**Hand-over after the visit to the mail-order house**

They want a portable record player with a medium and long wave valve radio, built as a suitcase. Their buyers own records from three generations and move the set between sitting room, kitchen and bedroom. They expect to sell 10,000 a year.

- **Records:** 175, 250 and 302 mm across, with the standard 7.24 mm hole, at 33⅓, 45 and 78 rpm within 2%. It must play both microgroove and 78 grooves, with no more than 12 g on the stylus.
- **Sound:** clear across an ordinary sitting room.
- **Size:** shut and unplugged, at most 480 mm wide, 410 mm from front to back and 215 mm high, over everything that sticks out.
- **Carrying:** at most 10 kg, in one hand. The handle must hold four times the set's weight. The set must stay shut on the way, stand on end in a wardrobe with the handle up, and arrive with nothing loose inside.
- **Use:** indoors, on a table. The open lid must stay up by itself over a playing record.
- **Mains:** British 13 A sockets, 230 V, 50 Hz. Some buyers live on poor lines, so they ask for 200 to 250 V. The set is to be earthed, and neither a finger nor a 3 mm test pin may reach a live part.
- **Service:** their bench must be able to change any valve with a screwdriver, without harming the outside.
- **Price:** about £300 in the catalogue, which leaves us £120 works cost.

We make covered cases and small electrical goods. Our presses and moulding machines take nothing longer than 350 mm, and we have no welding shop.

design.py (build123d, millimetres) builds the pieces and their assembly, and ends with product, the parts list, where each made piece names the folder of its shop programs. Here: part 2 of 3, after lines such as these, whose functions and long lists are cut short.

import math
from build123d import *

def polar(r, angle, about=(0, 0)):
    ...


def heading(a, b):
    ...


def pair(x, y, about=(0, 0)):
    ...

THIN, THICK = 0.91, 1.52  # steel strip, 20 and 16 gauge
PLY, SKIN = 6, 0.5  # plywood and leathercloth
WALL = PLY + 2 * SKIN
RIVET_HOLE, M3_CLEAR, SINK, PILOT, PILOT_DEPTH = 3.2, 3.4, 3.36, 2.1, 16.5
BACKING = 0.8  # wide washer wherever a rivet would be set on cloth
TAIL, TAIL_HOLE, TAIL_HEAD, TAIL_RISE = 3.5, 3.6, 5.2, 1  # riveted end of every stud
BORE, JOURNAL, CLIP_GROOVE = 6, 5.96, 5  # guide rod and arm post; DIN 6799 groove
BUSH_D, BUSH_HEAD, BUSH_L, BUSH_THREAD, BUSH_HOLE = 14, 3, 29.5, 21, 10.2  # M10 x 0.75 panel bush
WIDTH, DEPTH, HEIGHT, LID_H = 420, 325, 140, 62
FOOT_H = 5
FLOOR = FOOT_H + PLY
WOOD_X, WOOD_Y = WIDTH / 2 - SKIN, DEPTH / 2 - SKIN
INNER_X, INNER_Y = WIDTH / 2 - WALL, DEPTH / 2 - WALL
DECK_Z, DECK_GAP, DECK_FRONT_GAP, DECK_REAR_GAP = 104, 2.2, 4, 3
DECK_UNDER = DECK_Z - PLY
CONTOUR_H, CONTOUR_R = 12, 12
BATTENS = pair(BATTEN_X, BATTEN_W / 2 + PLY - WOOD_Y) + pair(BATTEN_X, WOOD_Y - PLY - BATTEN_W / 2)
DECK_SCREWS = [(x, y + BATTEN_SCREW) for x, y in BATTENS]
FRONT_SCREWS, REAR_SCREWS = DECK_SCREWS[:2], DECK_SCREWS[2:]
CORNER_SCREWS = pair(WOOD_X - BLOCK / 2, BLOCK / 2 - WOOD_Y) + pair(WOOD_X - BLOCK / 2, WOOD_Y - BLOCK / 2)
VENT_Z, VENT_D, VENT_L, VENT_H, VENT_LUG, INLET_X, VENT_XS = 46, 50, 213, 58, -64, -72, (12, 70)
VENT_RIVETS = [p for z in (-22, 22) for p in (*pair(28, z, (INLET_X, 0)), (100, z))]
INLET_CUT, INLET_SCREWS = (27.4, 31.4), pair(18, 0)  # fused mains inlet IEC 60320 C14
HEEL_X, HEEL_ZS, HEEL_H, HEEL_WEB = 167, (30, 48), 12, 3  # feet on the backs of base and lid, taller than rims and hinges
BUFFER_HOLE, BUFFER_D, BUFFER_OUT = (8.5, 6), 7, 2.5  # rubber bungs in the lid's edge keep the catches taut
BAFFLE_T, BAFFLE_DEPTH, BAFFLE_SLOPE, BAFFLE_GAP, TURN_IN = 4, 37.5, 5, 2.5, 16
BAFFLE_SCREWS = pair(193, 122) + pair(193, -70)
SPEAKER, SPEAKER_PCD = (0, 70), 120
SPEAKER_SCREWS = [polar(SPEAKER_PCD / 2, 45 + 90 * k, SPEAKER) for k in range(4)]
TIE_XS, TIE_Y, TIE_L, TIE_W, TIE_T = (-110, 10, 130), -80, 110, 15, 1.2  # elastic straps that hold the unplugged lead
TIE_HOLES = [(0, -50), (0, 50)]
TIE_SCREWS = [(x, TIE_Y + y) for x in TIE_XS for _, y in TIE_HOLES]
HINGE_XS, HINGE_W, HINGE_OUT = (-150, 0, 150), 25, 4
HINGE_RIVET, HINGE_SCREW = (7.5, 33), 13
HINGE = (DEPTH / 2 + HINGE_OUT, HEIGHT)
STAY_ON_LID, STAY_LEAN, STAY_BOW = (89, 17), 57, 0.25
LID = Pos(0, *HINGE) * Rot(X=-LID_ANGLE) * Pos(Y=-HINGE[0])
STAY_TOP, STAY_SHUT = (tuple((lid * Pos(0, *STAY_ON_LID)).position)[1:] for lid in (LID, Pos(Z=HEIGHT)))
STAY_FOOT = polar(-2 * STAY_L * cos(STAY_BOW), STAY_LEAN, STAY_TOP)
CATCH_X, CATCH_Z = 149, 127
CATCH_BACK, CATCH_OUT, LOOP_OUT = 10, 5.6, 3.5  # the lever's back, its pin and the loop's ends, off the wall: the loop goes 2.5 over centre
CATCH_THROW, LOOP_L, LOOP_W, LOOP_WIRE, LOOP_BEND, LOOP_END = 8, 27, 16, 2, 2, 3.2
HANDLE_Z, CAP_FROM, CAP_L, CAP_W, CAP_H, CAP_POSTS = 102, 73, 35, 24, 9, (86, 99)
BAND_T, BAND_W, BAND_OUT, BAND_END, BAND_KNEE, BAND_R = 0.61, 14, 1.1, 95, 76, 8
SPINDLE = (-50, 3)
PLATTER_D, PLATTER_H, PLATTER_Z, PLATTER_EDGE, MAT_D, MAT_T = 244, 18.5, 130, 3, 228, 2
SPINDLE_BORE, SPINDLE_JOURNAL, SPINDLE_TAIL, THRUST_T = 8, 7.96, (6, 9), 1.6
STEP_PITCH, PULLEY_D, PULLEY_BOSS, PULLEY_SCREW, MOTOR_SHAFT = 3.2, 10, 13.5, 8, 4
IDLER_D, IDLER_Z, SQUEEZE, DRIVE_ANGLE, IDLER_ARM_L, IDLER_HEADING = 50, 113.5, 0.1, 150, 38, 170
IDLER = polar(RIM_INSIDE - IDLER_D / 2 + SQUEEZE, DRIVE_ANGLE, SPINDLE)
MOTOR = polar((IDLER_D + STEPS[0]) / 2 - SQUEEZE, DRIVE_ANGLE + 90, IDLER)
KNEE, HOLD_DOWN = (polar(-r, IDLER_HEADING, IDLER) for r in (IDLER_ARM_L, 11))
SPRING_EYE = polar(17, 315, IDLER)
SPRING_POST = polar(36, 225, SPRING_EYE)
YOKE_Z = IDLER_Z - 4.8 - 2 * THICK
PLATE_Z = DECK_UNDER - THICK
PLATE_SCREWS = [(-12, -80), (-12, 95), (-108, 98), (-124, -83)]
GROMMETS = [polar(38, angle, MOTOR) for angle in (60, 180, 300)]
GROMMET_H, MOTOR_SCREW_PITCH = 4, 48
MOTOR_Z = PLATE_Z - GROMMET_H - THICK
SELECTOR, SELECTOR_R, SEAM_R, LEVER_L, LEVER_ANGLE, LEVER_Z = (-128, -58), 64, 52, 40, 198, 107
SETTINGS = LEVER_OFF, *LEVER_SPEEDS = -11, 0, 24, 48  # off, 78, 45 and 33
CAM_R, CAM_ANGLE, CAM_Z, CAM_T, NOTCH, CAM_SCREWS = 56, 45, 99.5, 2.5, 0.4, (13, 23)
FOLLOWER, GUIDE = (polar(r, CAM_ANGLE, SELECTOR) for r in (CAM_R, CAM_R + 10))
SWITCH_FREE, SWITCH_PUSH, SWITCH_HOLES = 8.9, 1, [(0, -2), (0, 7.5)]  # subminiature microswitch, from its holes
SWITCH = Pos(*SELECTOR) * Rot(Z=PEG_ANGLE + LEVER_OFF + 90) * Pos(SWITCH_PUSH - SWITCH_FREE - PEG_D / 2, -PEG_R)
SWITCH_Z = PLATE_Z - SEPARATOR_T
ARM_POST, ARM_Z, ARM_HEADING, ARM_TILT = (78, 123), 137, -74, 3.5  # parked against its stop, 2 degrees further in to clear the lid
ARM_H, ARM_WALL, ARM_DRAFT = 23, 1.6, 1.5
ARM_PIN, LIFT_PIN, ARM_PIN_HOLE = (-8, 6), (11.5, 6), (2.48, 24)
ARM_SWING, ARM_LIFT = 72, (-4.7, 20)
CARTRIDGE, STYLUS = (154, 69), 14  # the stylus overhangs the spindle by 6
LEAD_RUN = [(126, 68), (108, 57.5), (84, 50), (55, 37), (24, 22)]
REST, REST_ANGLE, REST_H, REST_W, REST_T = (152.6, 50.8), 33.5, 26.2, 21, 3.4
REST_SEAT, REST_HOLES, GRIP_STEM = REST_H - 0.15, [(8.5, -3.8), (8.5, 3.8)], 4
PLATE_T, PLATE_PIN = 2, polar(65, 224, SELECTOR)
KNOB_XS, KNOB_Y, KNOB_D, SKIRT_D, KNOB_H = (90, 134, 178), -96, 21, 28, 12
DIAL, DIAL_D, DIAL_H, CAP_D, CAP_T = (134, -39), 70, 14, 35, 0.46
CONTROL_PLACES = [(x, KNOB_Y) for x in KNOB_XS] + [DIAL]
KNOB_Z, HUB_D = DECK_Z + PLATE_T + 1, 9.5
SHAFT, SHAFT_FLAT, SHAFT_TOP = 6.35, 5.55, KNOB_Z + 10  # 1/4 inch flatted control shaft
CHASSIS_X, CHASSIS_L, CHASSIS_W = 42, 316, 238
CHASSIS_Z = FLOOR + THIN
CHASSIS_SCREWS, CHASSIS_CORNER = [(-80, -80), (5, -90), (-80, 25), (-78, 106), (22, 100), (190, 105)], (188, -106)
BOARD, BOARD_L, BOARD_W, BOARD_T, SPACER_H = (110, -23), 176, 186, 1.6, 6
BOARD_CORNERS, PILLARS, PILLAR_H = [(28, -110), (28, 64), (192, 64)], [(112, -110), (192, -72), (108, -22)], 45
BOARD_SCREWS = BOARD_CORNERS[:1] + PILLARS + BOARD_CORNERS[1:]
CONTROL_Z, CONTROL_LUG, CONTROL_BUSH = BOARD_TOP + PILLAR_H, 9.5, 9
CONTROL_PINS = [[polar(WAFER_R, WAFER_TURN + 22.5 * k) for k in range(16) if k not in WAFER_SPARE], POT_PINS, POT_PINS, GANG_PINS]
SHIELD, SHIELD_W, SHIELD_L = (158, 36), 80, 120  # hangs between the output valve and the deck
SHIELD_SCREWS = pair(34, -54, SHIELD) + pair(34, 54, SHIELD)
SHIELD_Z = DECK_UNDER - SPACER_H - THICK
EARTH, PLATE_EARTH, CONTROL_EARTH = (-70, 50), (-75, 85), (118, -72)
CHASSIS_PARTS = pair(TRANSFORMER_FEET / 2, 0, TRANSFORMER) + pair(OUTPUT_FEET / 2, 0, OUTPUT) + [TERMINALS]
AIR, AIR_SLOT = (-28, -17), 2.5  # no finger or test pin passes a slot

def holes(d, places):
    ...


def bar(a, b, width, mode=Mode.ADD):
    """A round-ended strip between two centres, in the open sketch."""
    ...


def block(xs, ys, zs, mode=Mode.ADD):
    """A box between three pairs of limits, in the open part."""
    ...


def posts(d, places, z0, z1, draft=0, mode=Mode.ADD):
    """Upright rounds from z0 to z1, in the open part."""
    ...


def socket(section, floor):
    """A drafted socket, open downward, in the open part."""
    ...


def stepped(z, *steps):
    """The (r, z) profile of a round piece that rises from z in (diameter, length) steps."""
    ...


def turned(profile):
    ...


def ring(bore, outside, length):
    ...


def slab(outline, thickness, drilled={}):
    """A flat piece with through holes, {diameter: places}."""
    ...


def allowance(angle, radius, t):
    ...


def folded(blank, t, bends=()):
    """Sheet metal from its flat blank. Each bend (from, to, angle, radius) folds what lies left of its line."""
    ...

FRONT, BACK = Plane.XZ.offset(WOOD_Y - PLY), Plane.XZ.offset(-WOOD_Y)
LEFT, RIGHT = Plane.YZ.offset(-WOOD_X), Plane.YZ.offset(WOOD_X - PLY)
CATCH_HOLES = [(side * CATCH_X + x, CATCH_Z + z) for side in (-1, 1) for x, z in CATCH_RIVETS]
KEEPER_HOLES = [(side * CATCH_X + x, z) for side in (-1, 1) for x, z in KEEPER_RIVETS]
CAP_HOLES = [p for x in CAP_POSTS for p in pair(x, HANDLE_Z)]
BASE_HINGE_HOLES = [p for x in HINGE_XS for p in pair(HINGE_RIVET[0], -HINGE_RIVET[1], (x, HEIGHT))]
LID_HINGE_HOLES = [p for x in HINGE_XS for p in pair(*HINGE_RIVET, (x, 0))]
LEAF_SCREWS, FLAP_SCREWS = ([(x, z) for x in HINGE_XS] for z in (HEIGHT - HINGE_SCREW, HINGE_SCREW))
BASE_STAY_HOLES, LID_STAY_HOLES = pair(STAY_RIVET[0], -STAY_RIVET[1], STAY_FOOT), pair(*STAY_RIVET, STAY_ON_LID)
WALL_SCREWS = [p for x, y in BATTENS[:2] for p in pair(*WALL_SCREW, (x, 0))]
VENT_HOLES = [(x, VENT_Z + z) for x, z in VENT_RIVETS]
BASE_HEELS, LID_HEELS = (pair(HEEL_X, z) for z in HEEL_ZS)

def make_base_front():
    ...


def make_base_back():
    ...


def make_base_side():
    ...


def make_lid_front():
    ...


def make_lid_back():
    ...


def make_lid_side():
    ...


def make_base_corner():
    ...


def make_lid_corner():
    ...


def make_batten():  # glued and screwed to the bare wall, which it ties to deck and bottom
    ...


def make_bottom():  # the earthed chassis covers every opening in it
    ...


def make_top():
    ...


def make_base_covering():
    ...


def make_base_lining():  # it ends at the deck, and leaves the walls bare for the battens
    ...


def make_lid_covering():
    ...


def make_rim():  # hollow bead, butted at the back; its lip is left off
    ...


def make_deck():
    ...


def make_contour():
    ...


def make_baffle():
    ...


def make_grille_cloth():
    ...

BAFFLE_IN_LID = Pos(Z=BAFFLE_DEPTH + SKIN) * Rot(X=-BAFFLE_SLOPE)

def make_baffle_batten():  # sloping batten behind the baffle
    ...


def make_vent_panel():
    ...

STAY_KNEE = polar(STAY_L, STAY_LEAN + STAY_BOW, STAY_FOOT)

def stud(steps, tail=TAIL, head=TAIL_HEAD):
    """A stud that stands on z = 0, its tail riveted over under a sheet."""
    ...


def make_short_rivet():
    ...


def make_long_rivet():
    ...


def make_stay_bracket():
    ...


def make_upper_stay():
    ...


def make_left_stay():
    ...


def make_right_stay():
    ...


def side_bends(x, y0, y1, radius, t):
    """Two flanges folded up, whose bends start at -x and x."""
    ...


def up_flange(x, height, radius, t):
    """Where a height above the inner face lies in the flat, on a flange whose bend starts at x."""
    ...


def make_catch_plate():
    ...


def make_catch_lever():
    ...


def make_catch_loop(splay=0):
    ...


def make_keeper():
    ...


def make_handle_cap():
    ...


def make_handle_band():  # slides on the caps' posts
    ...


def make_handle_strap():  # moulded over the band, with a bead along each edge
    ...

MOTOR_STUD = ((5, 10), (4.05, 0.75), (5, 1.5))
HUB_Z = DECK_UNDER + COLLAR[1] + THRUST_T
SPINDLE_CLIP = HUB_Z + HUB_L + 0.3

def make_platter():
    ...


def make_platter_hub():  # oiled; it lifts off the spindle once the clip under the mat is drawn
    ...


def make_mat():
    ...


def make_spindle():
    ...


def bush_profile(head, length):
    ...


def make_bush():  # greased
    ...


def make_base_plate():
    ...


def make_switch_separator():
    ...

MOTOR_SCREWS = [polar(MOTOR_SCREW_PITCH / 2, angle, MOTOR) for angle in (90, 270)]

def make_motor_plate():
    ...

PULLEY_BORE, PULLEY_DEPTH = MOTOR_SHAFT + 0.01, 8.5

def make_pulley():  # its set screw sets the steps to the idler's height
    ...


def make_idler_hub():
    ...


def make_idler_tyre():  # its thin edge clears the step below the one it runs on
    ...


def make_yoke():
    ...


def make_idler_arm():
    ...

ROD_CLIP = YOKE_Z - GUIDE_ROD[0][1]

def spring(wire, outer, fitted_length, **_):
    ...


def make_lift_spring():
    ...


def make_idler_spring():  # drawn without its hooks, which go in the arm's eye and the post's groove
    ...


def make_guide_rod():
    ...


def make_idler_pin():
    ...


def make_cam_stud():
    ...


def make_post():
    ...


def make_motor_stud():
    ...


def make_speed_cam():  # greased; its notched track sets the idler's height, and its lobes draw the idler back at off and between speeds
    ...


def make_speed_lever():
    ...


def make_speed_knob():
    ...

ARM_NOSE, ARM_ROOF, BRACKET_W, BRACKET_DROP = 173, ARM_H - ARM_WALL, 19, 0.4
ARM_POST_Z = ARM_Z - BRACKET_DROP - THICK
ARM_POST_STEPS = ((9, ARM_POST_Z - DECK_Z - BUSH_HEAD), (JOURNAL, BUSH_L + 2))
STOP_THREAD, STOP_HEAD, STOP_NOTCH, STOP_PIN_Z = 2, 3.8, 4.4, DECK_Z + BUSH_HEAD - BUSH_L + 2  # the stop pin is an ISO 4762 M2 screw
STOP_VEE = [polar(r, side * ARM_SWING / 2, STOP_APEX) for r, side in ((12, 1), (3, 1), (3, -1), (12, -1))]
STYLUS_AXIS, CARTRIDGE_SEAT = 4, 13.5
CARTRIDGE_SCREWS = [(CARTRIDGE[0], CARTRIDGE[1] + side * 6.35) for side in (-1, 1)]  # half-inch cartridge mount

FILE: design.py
ARM_SPRING = dict(wire=0.5, outer=8, active_coils=8, free_length=32, fitted_length=ARM_ROOF + 0.7, ends="closed")


def arm_plan():
    with BuildSketch() as plan:
        with BuildLine():
            Polyline((-17, 14), (-17, -12), (18, -12), (27, 6))
            ThreePointArc((27, 6), (84, 43.5), (ARM_NOSE, 57.5))
            Polyline((ARM_NOSE, 57.5), (ARM_NOSE, 80), (123, 80), (106, 62))
            ThreePointArc((106, 62), (62, 48.5), (-17, 14))
        make_face()
        fillet(plan.vertices(), 4)
    return plan.sketch


def arm_body(inset):
    with BuildPart() as part:
        with BuildSketch():
            add(arm_plan())
            if inset:
                offset(amount=-inset)
        extrude(amount=ARM_H - inset, taper=ARM_DRAFT)
        fillet(part.edges().group_by(Axis.Z)[-1], 2.6 - inset)
    return part.part


def nose_notch():
    with BuildPart() as part:
        with BuildSketch(Plane.YZ.offset(ARM_NOSE - 4)), Locations((CARTRIDGE[1], 0)):
            Trapezoid(5.5, STYLUS_AXIS + 7, 80, align=(Align.CENTER, Align.MIN))
        extrude(amount=5)
    return part.part


def arm_moulding():
    with BuildPart() as part:
        add(arm_body(0))
        add([arm_body(ARM_WALL), nose_notch()], mode=Mode.SUBTRACT)
        with BuildSketch(Plane.XY.offset(ARM_ROOF + 0.5)), Locations((0, BRACKET_W / 2 + 1.3)):  # rib for the two pins
            Rectangle(31, 2)
        extrude(amount=1 - ARM_ROOF, taper=0.6)
        posts(5.4, [(0, 0)], ARM_ROOF + 0.5, ARM_ROOF - 2.5, 3)  # spring seat
        posts(3.2, [(0, 0)], ARM_ROOF - 2.5, ARM_ROOF, 1, Mode.SUBTRACT)
        posts(1.6, [(x, y + side * 1.75) for x, y in LEAD_RUN[::4] for side in (-1, 1)], ARM_ROOF + 0.5, ARM_ROOF - 3.5, 1)  # pegs that pinch the lead
        with BuildSketch(Plane.XY.offset(ARM_ROOF + 0.5)):  # bosses for the cartridge
            for (x, y), side in zip(CARTRIDGE_SCREWS, (-1, 1)):
                bar((x, y), (x, y + 5 * side), 4.6)
        extrude(amount=CARTRIDGE_SEAT - ARM_ROOF - 0.5, taper=1)
        posts(1.75, CARTRIDGE_SCREWS, CARTRIDGE_SEAT, ARM_ROOF - 0.5, mode=Mode.SUBTRACT)
        add(arm_body(0), mode=Mode.INTERSECT)
        block((ARM_NOSE - 12.6, ARM_NOSE - 12), (50, 90), (ARM_H - 0.3, ARM_H), Mode.SUBTRACT)  # line across the head
    return part.part


def make_pickup_arm():
    with BuildPart() as part:
        add(arm_moulding())
        with BuildSketch(Plane.XZ.offset(ARM_PIN_HOLE[1] / 2)), Locations(ARM_PIN, LIFT_PIN):
            Circle(ARM_PIN_HOLE[0] / 2)
        extrude(amount=-ARM_PIN_HOLE[1], mode=Mode.SUBTRACT)
    return part.part


def arm_bracket_flat():  # the slots in its cheeks stop the arm's drop and lift
    start = BRACKET_W / 2 - 2 * THICK
    pin, reach = up_flange(start, ARM_PIN[1] + BRACKET_DROP, THICK, THICK), LIFT_PIN[0] - ARM_PIN[0]
    heel, toe, play = ARM_PIN[0] - 3.8, LIFT_PIN[0] + 4, 0.55
    with BuildLine() as slot:
        CenterArc((pin, ARM_PIN[0]), reach, 90 - ARM_TILT - ARM_LIFT[1] + play, ARM_LIFT[1] - ARM_LIFT[0] - 2 * play)
    with BuildSketch() as blank:
        Polygon((0, heel), (pin + 4, heel), (pin + 12.5, 6), (pin + 12.5, toe - 3.2), (pin + 3.5, toe), (0, toe), align=None)
        fillet(blank.vertices().filter_by_position(Axis.X, pin, WIDTH), 3)
        SlotArc(slot.edge(), 2.9, mode=Mode.SUBTRACT)
        holes(2.7, [(pin, ARM_PIN[0])])
        mirror(about=Plane.YZ)
        holes(TAIL_HOLE, [(0, 0)])
    return blank.sketch, THICK, side_bends(start, heel, toe, THICK, THICK)


def make_arm_bracket():
    return folded(*arm_bracket_flat())


def make_arm_post():
    with BuildPart() as part:
        add(stud(ARM_POST_STEPS))
        with Locations(Pos(Z=ARM_POST_Z - STOP_PIN_Z) * Rot(Y=90)):
            Hole(STOP_THREAD / 2)
    return part.part


def make_arm_bush():  # the notch in its end stops the head of the post's stop pin both ways
    with BuildPart() as part:
        add(turned(bush_profile(BUSH_HEAD, BUSH_L)))
        with BuildSketch(Plane.XY.offset(BUSH_HEAD - BUSH_L)):
            Polygon(*STOP_VEE, align=None)
        extrude(amount=STOP_NOTCH, mode=Mode.SUBTRACT)
    return part.part


def make_arm_spring():  # counterbalance
    return spring(**ARM_SPRING)


def make_stylus_knob():
    with BuildPart() as part:
        posts(9, [(0, 0)], 0, 2, 2)
        with BuildSketch(Plane.XY.offset(2)):
            SlotOverall(8.6, 4.6)
        extrude(amount=3.5, taper=4)
        fillet(part.edges().group_by(Axis.Z)[-1], 1)
        with Locations((0, 0, 2)):  # for the cartridge's flat shaft
            Box(3.15, 1.65, 4, mode=Mode.SUBTRACT)
    return part.part


def rest_gap():
    """The gaps between the rest's two bows, and the holes for its screws and its rubber grip."""
    with BuildPart() as part:
        for start, end, floor in ((-30, -4.3, -1), (-30, 12.7, REST_SEAT), (4.3, 12.7, REST_T)):
            with BuildSketch(Plane.XZ.offset(-REST_H - 35)), Locations((end, 0)):
                Rectangle(end - start, REST_W - 5.6, align=(Align.MAX, Align.CENTER))
            extrude(amount=REST_H + 35 - floor, taper=0.7)
        for d, places, top in ((RIVET_HOLE, REST_HOLES, REST_T), (GRIP_STEM, [(0, 0)], REST_SEAT)):
            with BuildSketch(Plane.XZ.offset(-top)), Locations(*places):
                Circle(d / 2)
            extrude(amount=REST_T + 0.1)
    return part.part


def make_arm_rest():
    with BuildPart() as part:
        with BuildSketch():
            bar((-2.5, REST_H / 2), (30, REST_H / 2), REST_H)
            bar((-2.5, REST_H / 2), (30, REST_H / 2), REST_H - 2 * REST_T - 0.4, Mode.SUBTRACT)
            with Locations((17, 0)):
                Rectangle(30, REST_H, align=Align.MIN, mode=Mode.SUBTRACT)
        extrude(amount=-REST_W / 2, taper=0.6)
        mirror(about=Plane.XY)
        add(rest_gap(), mode=Mode.SUBTRACT)
    return part.part


# ---- Controls
def escutcheon(outline, ticks):
    """A cream plate that runs in under the platter, with engraved ticks (centre, radius, angle)."""
    with BuildPart() as part:
        with BuildSketch():
            add(outline)
            holes(PLATTER_D - 8, [SPINDLE])
        extrude(amount=PLATE_T, taper=3)
        with BuildSketch(Plane.XY.offset(PLATE_T)):
            for centre, r, angle in ticks:
                bar(polar(r, angle, centre), polar(r + 3, angle, centre), 0.8)
        extrude(amount=-0.3, mode=Mode.SUBTRACT)
    return part.part


def make_selector_plate():
    with BuildSketch() as outline:
        with Locations(SELECTOR):
            Circle(SELECTOR_R)
            Rectangle(SELECTOR_R, SELECTOR_R, align=Align.MAX)
        fillet(outline.vertices().sort_by_distance((-WIDTH, -DEPTH, 0))[0], 22)
    with BuildPart() as part:
        add(escutcheon(outline.sketch, [(SELECTOR, SEAM_R + 3, LEVER_ANGLE + at) for at in SETTINGS]))
        add(Pos(*SELECTOR, PLATE_T - 0.4) * ring(2 * SEAM_R - 1, 2 * SEAM_R + 1, 0.4), mode=Mode.SUBTRACT)  # seam round the lever's sweep
        posts(2.4, [PLATE_PIN], 0, PLATE_T, mode=Mode.SUBTRACT)
    return part.part


def make_control_plate():
    with BuildSketch() as outline:
        bar(DIAL, (SPINDLE[0], DIAL[1]), 94)
        bar((KNOB_XS[0] - 2, KNOB_Y - 1), (KNOB_XS[2] - 1, KNOB_Y - 1), 46)
    with BuildPart() as part:
        add(escutcheon(outline.sketch, [(CONTROL_PLACES[0], 16, angle) for angle in (0, -30, -60)]))
        posts(12, CONTROL_PLACES, 0, PLATE_T, mode=Mode.SUBTRACT)
        posts(9, [polar(41, 90, DIAL)], PLATE_T, PLATE_T + 2, 25)  # the dial's index
        fillet(part.edges().sort_by(Axis.Z)[-1], 2)
    return part.part


def flatted(play=0):
    with BuildSketch() as section:
        Circle((SHAFT + play) / 2)
        with Locations((SHAFT_FLAT + play / 2, 0)):
            Rectangle(SHAFT, SHAFT, mode=Mode.SUBTRACT)
    return section.sketch

def push_on(body, hollow, roof):
    """Cores a knob out and gives it a slit hub, which a spring ring closes on the flatted shaft."""
    with BuildPart() as part:
        add(body)
        posts(hollow, [(0, 0)], 0, roof, 3, Mode.SUBTRACT)
        posts(HUB_D, [(0, 0)], 0, roof, -0.6)
        socket(flatted(-0.04), SHAFT_TOP - KNOB_Z)
        with BuildSketch(mode=Mode.PRIVATE) as slit:
            Rectangle(1.6, HUB_D + 1)
        socket(slit.sketch, roof - 0.5)
    return part.part


def make_knob():
    with BuildPart() as part:
        add(turned([(0, 0), (SKIRT_D / 2, 0), (SKIRT_D / 2 - 0.1, 1.5), (KNOB_D / 2 + 0.3, 3), (KNOB_D / 2, KNOB_H), (0, KNOB_H)]))
        fillet(part.edges().sort_by(Axis.Z)[-1], 1.5)
        block((11.5, SKIRT_D), (-0.4, 0.4), (1.2, 4), Mode.SUBTRACT)  # index
    return push_on(part.part, KNOB_D - 3.5, KNOB_H - 2)


def cap_form(inset, skirt):
    """The dial cap's outside, or its inside one thickness in, as a solid."""
    with BuildPart() as part:
        with BuildSketch(Plane.XZ) as section:
            with Locations((0, -80)):
                Circle(80 - inset)
            with Locations((0, -skirt)):
                Rectangle(CAP_D / 2 - inset, skirt + 1, align=Align.MIN, mode=Mode.INTERSECT)
            fillet(section.vertices().group_by(Axis.X)[-1].sort_by(Axis.Y)[-1], 2 - inset)
        revolve(axis=Axis.Z)
    return part.part


CAP_SKIRT = 6.5


def make_dial_cap():
    with BuildPart() as part:
        add(cap_form(0, CAP_SKIRT))
        add(cap_form(CAP_T, CAP_SKIRT), mode=Mode.SUBTRACT)
    return part.part


def make_dial():
    seat, r = DIAL_H - CAP_SKIRT - 0.1, CAP_D / 2 - CAP_T - 0.05
    with BuildPart() as part:
        add(turned([(0, 0), (DIAL_D / 2, 0), (DIAL_D / 2 - 0.5, 3), (CAP_D / 2 + 1.5, 3), (CAP_D / 2 + 0.5, seat), (r, seat), (r, seat + 2.5), (r - 1.3, seat + 3.8), (0, seat + 5)]))
        with BuildSketch(Plane.XY.offset(3)), PolarLocations(30, 24):
            Rectangle(5, 0.6)
        extrude(amount=-0.3, mode=Mode.SUBTRACT)
    return push_on(part.part, CAP_D - 5, seat + 2)


# ---- Radio
def chassis_flat():
    start = CHASSIS_W / 2 - THICK - THIN
    fold = start + allowance(90, THICK, THIN) / 2
    with BuildSketch() as blank:
        with Locations((CHASSIS_X, 0)):
            RectangleRounded(CHASSIS_L, 2 * up_flange(start, 10, THICK, THIN), 2)
        with Locations(AIR), GridLocations(6, 27, 13, 4):
            SlotOverall(23, AIR_SLOT, rotation=90, mode=Mode.SUBTRACT)
        holes(M3_CLEAR, [*CHASSIS_PARTS, EARTH, *BOARD_SCREWS, *CHASSIS_SCREWS])
        holes(2.3, [CHASSIS_CORNER])
    ends = [pair(CHASSIS_L / 2, fold, (CHASSIS_X, 0)), pair(-CHASSIS_L / 2, -fold, (CHASSIS_X, 0))]
    return blank.sketch, THIN, [(a, b, 90, THICK) for a, b in ends]


def make_chassis():
    return folded(*chassis_flat())


def control_bracket_flat():  # stands on three pillars; each control is nutted to it, and kept from turning by its lug
    lugs = [(x, y + CONTROL_LUG) for x, y in CONTROL_PLACES]
    with BuildSketch() as blank:
        Polygon(CONTROL_PLACES[0], PILLARS[0], CONTROL_PLACES[2], PILLARS[1], lugs[3], PILLARS[2], align=None)
        offset(amount=9)
        holes(BUSH_HOLE, CONTROL_PLACES)
        holes(3.2, lugs)
        holes(M3_CLEAR, [*PILLARS, CONTROL_EARTH])
    return blank.sketch, THICK


def make_control_bracket():
    return folded(*control_bracket_flat())


def heat_shield_flat():
    with BuildSketch() as blank:
        with Locations(SHIELD):
            RectangleRounded(SHIELD_W, SHIELD_L, 4)
        holes(RIVET_HOLE, SHIELD_SCREWS)
    return blank.sketch, THICK


def make_heat_shield():
    return folded(*heat_shield_flat())

def make_circuit_board():
    return slab(Pos(*BOARD) * RectangleRounded(BOARD_L, BOARD_W, 3), BOARD_T, {3.2: BOARD_SCREWS})


# ---- Bought parts
PAN_HEADS = {2: (4, 1.6), 2.2: (4.2, 1.8), 2.9: (5.5, 2.4), 3: (5.6, 2.4), 3.9: (7.4, 3.2)}
SWITCH_TAGS = [(-6.4, -5.4), (-6.4, 10.8)]
MOTOR_TAGS = [(32, -8), (32, 8), (-15, 22)]
MAINS_TAGS = [(-15, 31, 33), (15, 31, 33), *[(x, -31, 33) for x in (18, 6, -6, -18)], (0, 31, 33)]  # the last is the 215 V tap
OUTPUT_TAGS = [(x, y, 21) for y in (-22, 22) for x in (-8, 8)]
INLET_TAGS, INLET_SOCKET, INLET_DRAWER = [(-7, 4), (7, 4), (0, 8)], 5, -10  # live, neutral and earth
CONTROL_CANS = [(Circle(15), 15), (Circle(12), 12), (Circle(12), 24), (Rectangle(36, 40), 34)]


def make_screw(d, length):
    across, high = PAN_HEADS[d]
    tip, point = (0.38 * d, 0.12 * d) if d == int(d) else (0.1 * d, 0.8 * d)
    with BuildPart() as part:
        add(turned([(0, -length), (tip, -length), (d / 2, point - length), (d / 2, 0), (across / 2, 0), (across / 2, high), (0, high)]))
        fillet(part.edges().sort_by(Axis.Z)[-1], high / 2)
        with Locations(Pos(Z=high), Pos(Z=high) * Rot(Z=90)):
            Box(across / 2, d / 4, high, mode=Mode.SUBTRACT)
    return part.part


def make_speaker_screw():
    return turned([(0, -12), (1.5, -12), (1.5, -1.86), (3.36, 0), (0, 0)])


def make_wood_screw():
    return turned([(0, -20), (0.2, -20), (1.5, -16.4), (1.5, -1.5), (3, 0), (0, 0)])


def make_stop_pin():
    with BuildPart() as part:
        add(turned(stepped(-5, (STOP_THREAD, 5), (STOP_HEAD, 2))))
        with BuildSketch(Plane.XY.offset(2)):
            RegularPolygon(0.75, 6, major_radius=False)
        extrude(amount=-1, mode=Mode.SUBTRACT)
    return part.part


def make_set_screw():
    return turned([(0, -3), (1.15, -3), (1.5, -2.6), (1.5, 0), (0.8, 0), (0.8, -1.2), (0, -1.2)])


def make_nut(d, flats, height):
    with BuildSketch() as hexagon:
        RegularPolygon(flats / 2, 6, major_radius=False)
    return slab(hexagon.sketch, height, {d: [(0, 0)]})


def make_lock_nut(d, flats, height, overall):
    with BuildPart() as part:
        add([make_nut(d, flats, height), ring(d, 0.87 * flats, overall)])
    return part.part


def make_rivet(d, grip):
    r, high = 0.875 * d, 0.6 * d
    with BuildPart() as part:
        with BuildSketch(Plane.XZ):
            with BuildLine():
                TangentArc((0, high), (r, 0), tangent=(1, 0))
                Polyline((r, 0), (d / 2, 0), (d / 2, -grip), (r, -grip))
                TangentArc((0, -grip - high), (r, -grip), tangent=(1, 0))
                Line((0, -grip - high), (0, high))
            make_face()
        revolve(axis=Axis.Z)
    return part.part


def make_clip(groove, outside, thickness):
    with BuildPart() as part:
        add(ring(groove, outside, thickness))
        block((0, outside), (-0.42 * groove, 0.42 * groove), (0, thickness), Mode.SUBTRACT)
    return part.part


def hinge_half(knuckles, pin, mode):
    with BuildPart() as part:
        leaf = (-HINGE_OUT, THIN - HINGE_OUT)
        block((-HINGE_W / 2, HINGE_W / 2), leaf, (-HINGE_RIVET[1] - 5, -HINGE_OUT))
        for xs in knuckles:
            block(xs, leaf, (-HINGE_OUT, 0))
            with Locations((sum(xs) / 2, 0, 0)):
                Cylinder(HINGE_OUT - 0.3, xs[1] - xs[0], rotation=(0, 90, 0))
        Cylinder(pin / 2, HINGE_W, rotation=(0, 90, 0), mode=mode)
        with BuildSketch(Plane.XZ), Locations(*pair(HINGE_RIVET[0], -HINGE_RIVET[1]), (0, -HINGE_SCREW)):
            Circle(RIVET_HOLE / 2)
        extrude(amount=HINGE_OUT, mode=Mode.SUBTRACT)
    return part.part


def make_hinge_leaf():
    return hinge_half([(-HINGE_W / 2, -4.2), (4.2, HINGE_W / 2)], 3, Mode.ADD)


def make_hinge_flap():
    return hinge_half([(-4, 4)], 3.1, Mode.SUBTRACT)


def make_speaker():
    with BuildPart() as part:
        add(turned([(0, 9), (12, 12), (53, 0), (65, 0), (65, 2), (54, 2), (22, 15), (22, 23), (0, 23)]))
        posts(M3_CLEAR, [(x - SPEAKER[0], y - SPEAKER[1]) for x, y in SPEAKER_SCREWS], 0, 2, mode=Mode.SUBTRACT)
        posts(2, [(42, -5), (42, 5)], 5, 13)
    return part.part


def make_motor():
    with BuildPart() as part:
        pillars = [(0, side * MOTOR_SCREW_PITCH / 2) for side in (-1, 1)]
        block((-24, 40), (-28, 28), (-28, -10))
        block((18, 46), (-16, 16), (-36, -2))
        posts(24, [(0, 0)], -38, -1)
        posts(7, pillars, -10, 0)
        posts(2, MOTOR_TAGS, -40, -20)
        posts(3, pillars, -9, 0, mode=Mode.SUBTRACT)
        posts(MOTOR_SHAFT + 0.1, [(0, 0)], -30, 0, mode=Mode.SUBTRACT)
    return part.part


def make_motor_shaft():
    return turned(stepped(-30, (MOTOR_SHAFT, 30 + IDLER_Z - PULLEY_BOSS + PULLEY_DEPTH - 1 - MOTOR_Z)))


def make_grommet():
    with BuildPart() as part:
        add(turned(stepped(-GROMMET_H, (10.5, GROMMET_H), (8, THICK), (10.5, GROMMET_H))))
        Hole(MOTOR_STUD[0][0] / 2)
    return part.part


def make_motor_switch():
    with BuildPart() as part:
        block((-2.9, 7.3), (-7.15, 12.65), (-6.4, 0))
        for x, y in SWITCH_TAGS:
            block((x, 0), (y - 0.25, y + 0.25), (-4.8, -1.6))
        block((3, 8), (-1.1, 1.1), (-4.8, -1.6), Mode.SUBTRACT)
        posts(2.35, SWITCH_HOLES, -7, 0, mode=Mode.SUBTRACT)
    return part.part


def make_switch_plunger():
    with BuildPart() as part:
        block((4.2, SWITCH_FREE), (-1, 1), (-4.7, -1.7))
    return part.part


def make_cartridge_mount():
    top = CARTRIDGE_SEAT - STYLUS_AXIS
    with BuildPart() as part:
        block((-12, 16), (-4, 4), (-3, top))
        block((-11, 15), (-4, 4), (-3, top - 0.8), Mode.SUBTRACT)
        block((-3, 3), (-8.4, 8.4), (top - 0.8, top))
        for y in (-2, 2):
            block((-16, -12), (y - 0.5, y + 0.5), (5, 6))
        Cylinder(1.8, 40, rotation=(0, 90, 0), mode=Mode.SUBTRACT)
        posts(2.4, [(0, y - CARTRIDGE[1]) for x, y in CARTRIDGE_SCREWS], 0, top, mode=Mode.SUBTRACT)
    return part.part


def make_cartridge():
    nose = ARM_NOSE - CARTRIDGE[0] + 0.3
    with BuildPart() as part:
        block((-10.9, 14.9), (-4, 4), (-3.5, 3.5))
        add(Rot(Y=90) * turned(stepped(-12, (3.5, 12 + nose))))
        block((nose, nose + 4), (-0.75, 0.75), (-1.5, 1.5))
        add(Pos(STYLUS, 0) * turned([(0, -7), (0.1, -7), (0.8, -3.5), (0.8, 3.5), (0.1, 7), (0, 7)]))
    return part.part


def make_control(k, mains_tags=()):
    """A wafer switch, pot or tuning gang that hangs from its M10 x 0.75 bush."""
    can, depth = CONTROL_CANS[k]
    with BuildPart() as part:
        extrude(can, -depth)
        posts(10, [(0, 0)], 0, CONTROL_BUSH)
        posts(3, [(0, CONTROL_LUG)], 0, 1.4)
        posts(1.2, CONTROL_PINS[k], -depth - 3, -depth)
        for y in mains_tags:
            block((-16, 0), (y - 0.4, y + 0.4), (-21, -18))
        posts(SHAFT + 0.1, [(0, 0)], -7, CONTROL_BUSH, mode=Mode.SUBTRACT)
    return part.part


def make_control_shaft():
    with BuildPart() as part:
        posts(SHAFT, [(0, 0)], -7, SHAFT_TOP - CONTROL_Z - 12)
        extrude(Pos(Z=SHAFT_TOP - CONTROL_Z) * flatted(), -12)
        chamfer(part.edges().group_by(Axis.Z)[-1], 0.4)
    return part.part


def make_pillar():
    with BuildPart() as part:
        add(make_nut(3, 6, PILLAR_H))
        posts(3, [(0, 0)], 10, PILLAR_H - 10)
    return part.part


VALVE_PINS = [polar(4.76, 45 * k) for k in range(1, 8)]  # B7G base


def make_valve_holder():
    with BuildPart() as part:
        posts(17, [(0, 0)], 0, 7)
        posts(0.98, VALVE_PINS, 1, 7, mode=Mode.SUBTRACT)
    return part.part


def make_valve():
    with BuildPart() as part:
        add(turned([(0, 0), (8, 0), (9.5, 2), (9.5, 36), (7, 40), (2, 42), (1, 47), (0, 47)]))
        posts(1, VALVE_PINS, -5.5, 0)
    return part.part


def make_aerial():
    with BuildPart() as part:
        add(Pos(0, 70, 24) * Rot(X=90) * turned(stepped(0, (9.5, 20), (13, 28), (9.5, 50), (17, 18), (9.5, 24))))
        for y in (-60, 60):
            block((-7, 7), (y - 4, y + 4), (0, 30))
    return part.part


def make_transformer(core, feet, tags):
    """An EI core in its clamp, with solder tags on the bobbin."""
    with BuildPart() as part:
        block((-core / 2, core / 2), (-core / 5, core / 5), (0, core * 5 / 6))
        block((-core / 3, core / 3), (-0.4 * core, 0.4 * core), (core / 6, core * 2 / 3))
        block((-feet / 2 - 5, feet / 2 + 5), (-7, 7), (0, 1))
        for x, y, z in tags:
            block((x - 1.4, x + 1.4), (0, y), (z - 0.4, z + 0.4))
        posts(3.6, pair(feet / 2, 0), 0, 1, mode=Mode.SUBTRACT)
    return part.part


def coupler(play=0):
    """The section of an IEC 60320 C13 connector, or with play that of its inlet."""
    with BuildSketch() as section:
        with Locations((0, INLET_SOCKET)):
            Rectangle(23 + play, 15.5 + play)
        chamfer(section.vertices().group_by(Axis.Y)[-1], 4.5)
    return section.sketch


def make_mains_inlet():
    with BuildPart() as part:
        with BuildSketch():
            RectangleRounded(30, 34, 3)
            bar(*INLET_SCREWS, 8)
            holes(M3_CLEAR, INLET_SCREWS)
        extrude(amount=3)
        with BuildSketch():
            RectangleRounded(INLET_CUT[0] - 0.4, INLET_CUT[1] - 0.4, 1)
        extrude(amount=-20)
        extrude(Pos(Z=3) * coupler(1), -17, mode=Mode.SUBTRACT)
        block((-12, 12), (INLET_DRAWER - 4, INLET_DRAWER + 4), (-14, 3), Mode.SUBTRACT)
        for x, y in INLET_TAGS:
            block((x - 1, x + 1), (y - 2, y + 2), (-27, -2))
    return part.part


def make_fuse_holder():  # the inlet's drawer
    with BuildPart() as part:
        block((-11.9, 11.9), (-3.9, 3.9), (-14, 3))
        block((-10.2, 10.2), (0, 4), (-11.15, -6.85), Mode.SUBTRACT)
        with Locations((0, 0, -9)):
            Cylinder(2.5, 20.4, rotation=(0, 90, 0), mode=Mode.SUBTRACT)
    return part.part


def make_mains_connector():
    with BuildPart() as part:
        extrude(Pos(Z=4) * coupler(), -18)
        extrude(Pos(Z=4) * coupler(4), 28, taper=3)
        posts(11, [(0, INLET_SOCKET)], 32, 50, 4)  # bend guard
        for x, y in INLET_TAGS:
            block((x - 0.98, x + 0.98), (y - 2, y + 2), (-14, 0), Mode.SUBTRACT)
    return part.part


def make_terminal_block():
    with BuildPart() as part:
        block((-10, 10), (-11, 11), (0, 13))
        with Locations((0, 0, 13)):
            CounterBoreHole(M3_CLEAR / 2, 3.3, 12)
    return part.part


def make_earth_tag(hole):
    return slab(Circle(hole / 2 + 1.8) + Pos(hole / 2 + 4, 0) * SlotOverall(11, 4), 0.5, {hole: [(0, 0)]})


def make_lid_buffer():
    floor = SKIN + BUFFER_HOLE[1]
    return turned(stepped(-BUFFER_OUT, (BUFFER_D, floor + BUFFER_OUT - 1.5), (BUFFER_HOLE[0] - 0.05, 1.5)))


def make_rest_grip():  # its cone leads the arm's hollow neck onto it, and it holds the arm for carrying
    r, sheet = GRIP_STEM / 2, REST_T + 0.1
    return turned([(0, -sheet - 2), (r - 0.5, -sheet - 2), (r + 0.9, -sheet), (r, -sheet), (r, 0), (4.25, 0), (4.25, 4), (1.5, 9), (0, 9)])


def make_cable_clip():
    with BuildPart() as part:
        block((-6.5, 6.5), (-6.5, 6.5), (0, 1.5))
        block((-2.5, 2.5), (-3.5, 3.5), (0, 5.5))
        block((-3, 3), (-2.2, 2.2), (1.5, 4.2), Mode.SUBTRACT)
    return part.part


def make_plug():  # BS 1363
    with BuildPart() as part:
        block((-23, 23), (-24, 24), (0, 20))
        fillet(part.edges().filter_by(Axis.Z), 12)
        block((-15.1, -7.1), (-2, 2), (20, 42.7))
        for y in (-11.1, 11.1):
            block((9.1, 13.1), (y - 3.2, y + 3.2), (20, 37.7))
    return part.part


# ---- Places
SIDES, FLIP = (-1, 1), Rot(X=180)
FACE, REAR = Plane.XZ.offset(DEPTH / 2).location, Plane.XZ.offset(-INNER_Y).location
CORNERS = [Pos(x * WOOD_X, y * WOOD_Y) * Rot(Z=90 * k) for k, (x, y) in enumerate(((-1, -1), (1, -1), (1, 1), (-1, 1)))]
CATCHES = [FACE * Pos(side * CATCH_X, CATCH_Z) for side in SIDES]
BAFFLE = LID * BAFFLE_IN_LID
SWIVEL = Pos(*ARM_POST, ARM_Z) * Rot(Z=ARM_HEADING)
ARM_AXLE = SWIVEL * Pos(ARM_PIN[0], 0, ARM_PIN[1])
ARM = ARM_AXLE * Rot(Y=-ARM_TILT) * Pos(-ARM_PIN[0], 0, -ARM_PIN[1])
HEAD = ARM * Pos(*CARTRIDGE, STYLUS_AXIS)
LEVER = Pos(*SELECTOR, LEVER_Z) * Rot(Z=LEVER_ANGLE)
CONTROLS = [Pos(*p, CONTROL_Z) for p in CONTROL_PLACES]
SPRING_LINE = Pos(*SPRING_EYE, YOKE_Z + 1.5 * THICK) * Rot(Z=heading(SPRING_EYE, SPRING_POST)) * Rot(Y=90) * Pos(Z=3.25)
ARM_REST = Pos(*REST, DECK_Z + CONTOUR_H) * Rot(Z=REST_ANGLE)
VENT_PANEL = REAR * Pos(0, VENT_Z, -SKIN)
INLET = VENT_PANEL * Pos(INLET_X, 0) * Rot(Y=180)
HEELS = [(half * REAR * Pos(*p, -WALL) * FLIP, wall) for half, places, wall in ((Pos(), BASE_HEELS, WALL - SKIN), (LID, LID_HEELS, WALL)) for p in places]
EARTH_STUDS = [(Pos(*EARTH, CHASSIS_Z), THIN), (Pos(*PLATE_EARTH, PLATE_Z) * FLIP, THICK), (Pos(*CONTROL_EARTH, CONTROL_Z + THICK) * Rot(Z=180), THICK)]
PLUG, ARM_NUT_Z = (20, 240), DECK_UNDER - 7.7
CLIPS = [Pos(-105, -20, CHASSIS_Z) * Rot(Z=-90), Pos(-30, -108, CHASSIS_Z), Pos(108, 60, DECK_UNDER) * FLIP * Rot(Z=90),
         REAR * Pos(175, 60, -SKIN) * Rot(Z=90), BAFFLE * Pos(165, 125, BAFFLE_T) * Rot(Z=-135), Pos(-91, -45, CHASSIS_Z) * Rot(Z=-90)]


def on_side(side, place, layer, turn):
    """Where a strip lies that is so many thicknesses in from a side wall."""
    return Plane.YZ.offset(side * (INNER_X - (layer + 0.5) * THICK) - THICK / 2).location * Pos(*place) * Rot(Z=turn)


def inward(side, place, depth):
    return Pos(side * (INNER_X - depth), *place) * Rot(Y=-90 * side)


if __name__ == "__main__":
    base_side, lid_side, base_corner, lid_corner = make_base_side(), make_lid_side(), make_base_corner(), make_lid_corner()
    batten, wedge, rim, knob, backing = make_batten(), make_baffle_batten(), make_rim(), make_knob(), ring(3.2, 9, BACKING)
    bracket, upper_stay, short_rivet, long_rivet = make_stay_bracket(), make_upper_stay(), make_short_rivet(), make_long_rivet()

    catch_plate, catch_lever, catch_loop, keeper, cap = make_catch_plate(), make_catch_lever(), make_catch_loop(), make_keeper(), make_handle_cap()
    leaf, flap, grommet, shaft, holder, valve, tag = make_hinge_leaf(), make_hinge_flap(), make_grommet(), make_control_shaft(), make_valve_holder(), make_valve(), make_earth_tag(3.2)
    rivet, stay_rivet, vent_rivet = (make_rivet(3, WALL + BACKING + more) for more in (THIN, THICK, THIN - SKIN))
    m3, clip, bush_nut, wood_screw, pillar = make_screw(3, 8), make_clip(CLIP_GROOVE, 11, 0.7), make_nut(10, 16, 5), make_wood_screw(), make_pillar()
    heel = turned([(1.7, 0), (10, 0), (8.5, HEEL_H), (4, HEEL_H), (4, HEEL_WEB), (1.7, HEEL_WEB)])
    m3_long, lock_nut, bush_spring, motor_stud, cable_clip = make_screw(3, 14), make_lock_nut(3, 5.5, 2.4, 4), ring(10.5, 20, 0.5), make_motor_stud(), make_cable_clip()
    assembly = Compound(children=[
        FRONT.location * make_base_front(),  # Base front
        BACK.location * make_base_back(),  # Base back
        *[wall.location * base_side for wall in (LEFT, RIGHT)],  # Base side
        *[Pos(Z=FLOOR) * corner * base_corner for corner in CORNERS],  # Base corner
        Pos() * make_base_covering(),  # Base covering
        Pos() * make_base_lining(),  # Base lining
        *[Pos(*p, FLOOR) * batten for p in BATTENS],  # Batten
        *[Rot(Z=turn) * FACE * Pos(*p, 3 - SINK - SKIN) * wood_screw for turn in (0, 180) for p in WALL_SCREWS],  # Wall screw
        Pos(Z=FOOT_H) * make_bottom(),  # Bottom
        *[Pos(*p, FOOT_H) * FLIP * make_screw(2.9, 22) for p in BATTENS + CORNER_SCREWS],  # Bottom screw
        *[Pos(*p, FOOT_H) * turned([(0, -FOOT_H), (6.7, -FOOT_H), (8, 0), (0, 0)]) for p in pair(175, -135) + pair(175, 135)],  # Foot
        *[place * Pos(Z=PLY / 2) * rim for place in (Pos(Z=FOOT_H), LID * Pos(Z=LID_H))],  # Rim
        VENT_PANEL * make_vent_panel(),  # Vent panel
        *[VENT_PANEL * Pos(*p, THIN) * vent_rivet for p in VENT_RIVETS],  # Vent rivet
        *[REAR * Pos(*p, -WALL) * FLIP * backing for p in VENT_HOLES],  # Vent washer
        *[place * heel for place, wall in HEELS],  # Rear foot
        *[place * Pos(Z=HEEL_WEB) * make_screw(3, 16) for place, wall in HEELS],  # Foot screw
        *[place * Pos(Z=-wall) * FLIP * backing for place, wall in HEELS],  # Foot washer
        *[place * Pos(Z=-wall - BACKING) * FLIP * lock_nut for place, wall in HEELS],  # Foot nut
        LID * FRONT.location * make_lid_front(),  # Lid front
        LID * BACK.location * make_lid_back(),  # Lid back
        *[LID * wall.location * lid_side for wall in (LEFT, RIGHT)],  # Lid side
        *[LID * Pos(Z=SKIN) * corner * lid_corner for corner in CORNERS],  # Lid corner
        LID * make_lid_covering(),  # Lid covering
        *[LID * Pos(*p) * make_lid_buffer() for p in CORNER_SCREWS[:2]],  # Lid buffer
        LID * Pos(Z=LID_H) * make_top(),  # Top
        *[LID * Pos(x, 0) * wedge for x, y in BAFFLE_SCREWS[:2]],  # Baffle batten
        BAFFLE * make_baffle(),  # Baffle
        BAFFLE * make_grille_cloth(),  # Grille cloth
        *[BAFFLE * Pos(x, TIE_Y, -SKIN - TIE_T) * slab(Rectangle(TIE_W, TIE_L), TIE_T, {3.2: TIE_HOLES}) for x in TIE_XS],  # Lead strap
        *[BAFFLE * Pos(*p, -SKIN - TIE_T) * FLIP * make_screw(3, 12) for p in TIE_SCREWS],  # Strap screw
        *[BAFFLE * Pos(*p, BAFFLE_T) * lock_nut for p in TIE_SCREWS],  # Strap nut
        *[BAFFLE * Pos(*p, -SKIN) * FLIP * make_screw(2.9, 16) for p in BAFFLE_SCREWS],  # Baffle screw
        BAFFLE * Pos(*SPEAKER, BAFFLE_T) * make_speaker(),  # Speaker
        *[BAFFLE * Pos(*p) * FLIP * make_speaker_screw() for p in SPEAKER_SCREWS],  # Speaker screw

        *[BAFFLE * Pos(*p, BAFFLE_T + 2) * lock_nut for p in SPEAKER_SCREWS],  # Speaker nut
        *[Pos(x, *HINGE) * leaf for x in HINGE_XS],  # Hinge leaf
        *[LID * Pos(x, HINGE[0]) * Rot(Y=180) * flap for x in HINGE_XS],  # Hinge flap
        *[REAR * Pos(*p, BACKING) * rivet for p in BASE_HINGE_HOLES],  # Leaf rivet
        *[REAR * Pos(*p) * backing for p in BASE_HINGE_HOLES],  # Leaf washer
        *[LID * REAR * Pos(*p, BACKING) * rivet for p in LID_HINGE_HOLES],  # Flap rivet
        *[LID * REAR * Pos(*p) * backing for p in LID_HINGE_HOLES],  # Flap washer
        *[REAR * Pos(*p, -WALL - THIN) * FLIP * make_screw(2.9, 6.5) for p in LEAF_SCREWS],  # Leaf screw
        *[LID * REAR * Pos(*p, -WALL - THIN) * FLIP * make_screw(2.9, 6.5) for p in FLAP_SCREWS],  # Flap screw
        *[on_side(side, STAY_FOOT, 0, 180) * bracket for side in SIDES],  # Stay bracket
        *[LID * on_side(side, STAY_ON_LID, 0, 0) * bracket for side in SIDES],  # Stay bracket
        *[inward(side, p, -WALL - BACKING) * FLIP * m3_long for side in SIDES for p in BASE_STAY_HOLES],  # Stay screw
        *[inward(side, p, THICK) * lock_nut for side in SIDES for p in BASE_STAY_HOLES],  # Stay nut
        *[half * inward(side, p, -WALL) * FLIP * backing for half, places in ((Pos(), BASE_STAY_HOLES), (LID, LID_STAY_HOLES)) for side in SIDES for p in places],  # Bracket washer
        *[LID * inward(side, p, THICK) * stay_rivet for side in SIDES for p in LID_STAY_HOLES],  # Stay rivet
        on_side(-1, STAY_KNEE, 1, heading(STAY_FOOT, STAY_KNEE)) * make_left_stay(),  # Left stay
        on_side(1, STAY_KNEE, 1, heading(STAY_FOOT, STAY_KNEE)) * make_right_stay(),  # Right stay
        *[on_side(side, STAY_KNEE, 2, heading(STAY_TOP, STAY_KNEE)) * upper_stay for side in SIDES],  # Upper stay
        *[inward(side, STAY_FOOT, THICK) * short_rivet for side in SIDES],  # Short rivet
        *[inward(side, p, layer * THICK) * long_rivet for p, layer in ((STAY_KNEE, 2), (STAY_TOP, 1)) for side in SIDES],  # Long rivet
        *[inward(side, p, layer * THICK) * ring(5.3, 10, 1) for p, layer in ((STAY_KNEE, 3), (STAY_TOP, 1)) for side in SIDES],  # Stay washer
        *[inward(side, p, layer * THICK + 1) * ring(5.3, 10, 0.5) for p, layer in ((STAY_KNEE, 3), (STAY_TOP, 1)) for side in SIDES],  # Wave washer
        *[catch * catch_plate for catch in CATCHES],  # Catch plate
        *[FACE * Pos(*p, THIN) * rivet for p in CATCH_HOLES],  # Catch rivet
        *[FACE * Pos(*p, -WALL) * FLIP * backing for p in CATCH_HOLES],  # Catch washer
        *[catch * Pos(Z=CATCH_BACK) * Rot(Y=180) * catch_lever for catch in CATCHES],  # Catch lever
        *[catch * Pos(5.5, 0, CATCH_OUT) * Rot(Y=90) * make_rivet(2, 11) for catch in CATCHES],  # Catch pin
        *[catch * Pos(0, -CATCH_THROW, LOOP_OUT) * catch_loop for catch in CATCHES],  # Catch loop
        *[LID * FACE * Pos(side * CATCH_X, 0) * keeper for side in SIDES],  # Keeper
        *[LID * FACE * Pos(*p, THIN) * rivet for p in KEEPER_HOLES],  # Keeper rivet
        *[LID * FACE * Pos(*p, -WALL) * FLIP * backing for p in KEEPER_HOLES],  # Keeper washer
        *[FACE * Pos(0, HANDLE_Z) * Rot(Z=turn) * cap for turn in (180, 0)],  # Handle cap
        *[FACE * Pos(*p, -WALL) * FLIP * backing for p in CAP_HOLES],  # Handle washer
        *[FACE * Pos(*p, -WALL - BACKING) * FLIP * make_screw(2.9, 13) for p in CAP_HOLES],  # Handle screw
        FACE * Pos(0, HANDLE_Z, BAND_OUT) * Rot(X=90) * make_handle_band(),  # Handle band
        FACE * Pos(0, HANDLE_Z, BAND_OUT) * Rot(X=90) * make_handle_strap(),  # Handle strap
        Pos(Z=DECK_UNDER) * make_deck(),  # Deck
        Pos(Z=DECK_Z) * make_contour(),  # Contour
        *[Pos(x, y, DECK_Z + CONTOUR_H * (y > 0)) * ring(4.3, 9, 0.8) for x, y in DECK_SCREWS],  # Deck washer
        *[Pos(*p, DECK_Z + 0.8) * make_screw(3.9, 25) for p in FRONT_SCREWS],  # Front deck screw
        *[Pos(*p, DECK_Z + CONTOUR_H + 0.8) * make_screw(3.9, 38) for p in REAR_SCREWS],  # Rear deck screw
        Pos(Z=PLATE_Z) * make_base_plate(),  # Base plate
        *[Pos(*p, DECK_Z) * m3_long for p in PLATE_SCREWS],  # Plate screw
        *[Pos(*p, PLATE_Z) * FLIP * lock_nut for p in PLATE_SCREWS],  # Plate nut
        Pos(Z=SHIELD_Z) * make_heat_shield(),  # Heat shield
        *[Pos(*p, SHIELD_Z + THICK) * ring(3.2, 6, SPACER_H) for p in SHIELD_SCREWS],  # Shield spacer
        *[Pos(*p, SHIELD_Z) * FLIP * make_screw(2.9, 13) for p in SHIELD_SCREWS],  # Shield screw
        Pos(*GUIDE, DECK_UNDER) * make_bush(),  # Bush
        *[Pos(*p, z) * bush_spring for p, z in ((GUIDE, PLATE_Z - 0.5), (ARM_POST, DECK_UNDER - 2.5))],  # Bush wave washer
        *[Pos(*p, z) * bush_nut for p, z in ((GUIDE, PLATE_Z - 5.5), (ARM_POST, ARM_NUT_Z), (ARM_POST, ARM_NUT_Z - 5.5))],  # Bush nut
        Pos(*SPINDLE, DECK_UNDER) * make_spindle(),  # Spindle
        Pos(*SPINDLE, HUB_Z - THRUST_T) * ring(8.4, 16, THRUST_T),  # Thrust washer
        Pos(*SPINDLE, SPINDLE_CLIP) * make_clip(6, 12, 0.7),  # Spindle clip
        Pos(*SPINDLE, HUB_Z) * make_platter_hub(),  # Platter hub
        Pos(*SPINDLE, PLATTER_Z) * make_platter(),  # Platter
        Pos(*SPINDLE, PLATTER_Z) * make_mat(),  # Mat
        Pos(Z=MOTOR_Z) * make_motor_plate(),  # Motor plate
        *[Pos(*p, MOTOR_Z) * grommet for p in GROMMETS],  # Grommet
        *[Pos(*p, PLATE_Z) * FLIP * motor_stud for p in GROMMETS],  # Motor stud
        *[Pos(*p, PLATE_Z - MOTOR_STUD[0][1]) * ring(5.3, 10, 1) for p in GROMMETS],  # Grommet washer
        *[Pos(*p, PLATE_Z - MOTOR_STUD[0][1] - 0.7) * make_clip(4, 9, 0.7) for p in GROMMETS],  # Grommet clip
        Pos(*MOTOR, MOTOR_Z) * make_motor(),  # Motor
        Pos(*MOTOR, MOTOR_Z) * make_motor_shaft(),  # Motor shaft
        *[Pos(*p, MOTOR_Z + THICK) * ring(3.2, 7, 0.5) for p in MOTOR_SCREWS],  # Motor lock washer
        *[Pos(*p, MOTOR_Z + THICK + 0.5) * m3 for p in MOTOR_SCREWS],  # Motor screw
        Pos(*MOTOR, IDLER_Z) * make_pulley(),  # Pulley
        Pos(*MOTOR, IDLER_Z - PULLEY_SCREW) * Rot(Y=90) * Pos(Z=PULLEY_D / 2) * make_set_screw(),  # Pulley screw
        Pos(Z=YOKE_Z) * make_yoke(),  # Yoke
        Pos(*GUIDE, YOKE_Z) * FLIP * make_guide_rod(),  # Guide rod
        Pos(*FOLLOWER, YOKE_Z + THICK) * make_rivet(3, THICK),  # Follower
        *[Pos(*p, YOKE_Z + THICK) * short_rivet for p in (KNEE, HOLD_DOWN)],  # Short rivet
        Pos(*GUIDE, ROD_CLIP + 1.6) * make_lift_spring(),  # Lift spring
        Pos(*GUIDE, ROD_CLIP) * ring(6.4, 12, 1.6),  # Rod washer
        Pos(*GUIDE, ROD_CLIP - 0.7) * clip,  # Rod clip
        Pos(Z=YOKE_Z + THICK) * make_idler_arm(),  # Idler arm
        Pos(*IDLER, YOKE_Z + 2 * THICK) * make_idler_pin(),  # Idler pin
        Pos(*IDLER, IDLER_Z) * make_idler_hub(),  # Idler hub
        Pos(*IDLER, IDLER_Z) * make_idler_tyre(),  # Idler tyre
        Pos(*IDLER, IDLER_Z + 4.7) * make_clip(3.2, 7, 0.6),  # Idler clip
        SPRING_LINE * make_idler_spring(),  # Idler spring
        Pos(*SPRING_POST, DECK_UNDER) * make_post(),  # Post
        Pos(*SELECTOR, DECK_UNDER) * make_cam_stud(),  # Cam stud
        Pos(*SELECTOR, CAM_Z) * make_speed_cam(),  # Speed cam
        LEVER * make_speed_lever(),  # Speed lever
        *[LEVER * Pos(-r, 0, THICK) * make_screw(2.9, 9.5) for r in CAM_SCREWS],  # Lever screw
        LEVER * Pos(Z=THICK + 0.2) * clip,  # Lever clip
        LEVER * Pos(LEVER_L, 0, THICK) * make_speed_knob(),  # Speed knob
        SWITCH * Pos(Z=SWITCH_Z) * make_switch_separator(),  # Switch separator
        SWITCH * Pos(Z=SWITCH_Z) * make_motor_switch(),  # Motor switch
        SWITCH * Pos(Z=SWITCH_Z) * make_switch_plunger(),  # Switch plunger
        *[SWITCH * Pos(*p, DECK_UNDER) * make_screw(2, 12) for p in SWITCH_HOLES],  # Switch screw
        *[SWITCH * Pos(*p, SWITCH_Z - 6.4) * FLIP * make_lock_nut(2, 4, 1.6, 2.2) for p in SWITCH_HOLES],  # Switch nut
        Pos(*ARM_POST, DECK_Z) * Rot(Z=-ARM_SWING / 2) * make_arm_bush(),  # Arm bush
        Pos(*ARM_POST, DECK_UNDER - 2) * ring(10.5, 20, 2),  # Bush washer
        Pos(*ARM_POST, ARM_NUT_Z - 0.5) * Rot(Z=180) * make_earth_tag(BUSH_HOLE),  # Arm earth tag
        Pos(*ARM_POST, ARM_POST_Z) * FLIP * make_arm_post(),  # Arm post
        Pos(*ARM_POST, STOP_PIN_Z) * Rot(Y=90) * Pos(Z=JOURNAL / 2) * make_stop_pin(),  # Stop pin
        SWIVEL * Pos(Z=ARM_POST_Z - ARM_Z) * Rot(Z=-90) * make_arm_bracket(),  # Arm bracket
        *[ARM * Pos(x, 0, z) * Rot(X=90) * turned(stepped(-12, (2.5, 24))) for x, z in (ARM_PIN, LIFT_PIN)],  # Arm pin

        SWIVEL * Pos(Z=-BRACKET_DROP) * make_arm_spring(),  # Arm spring
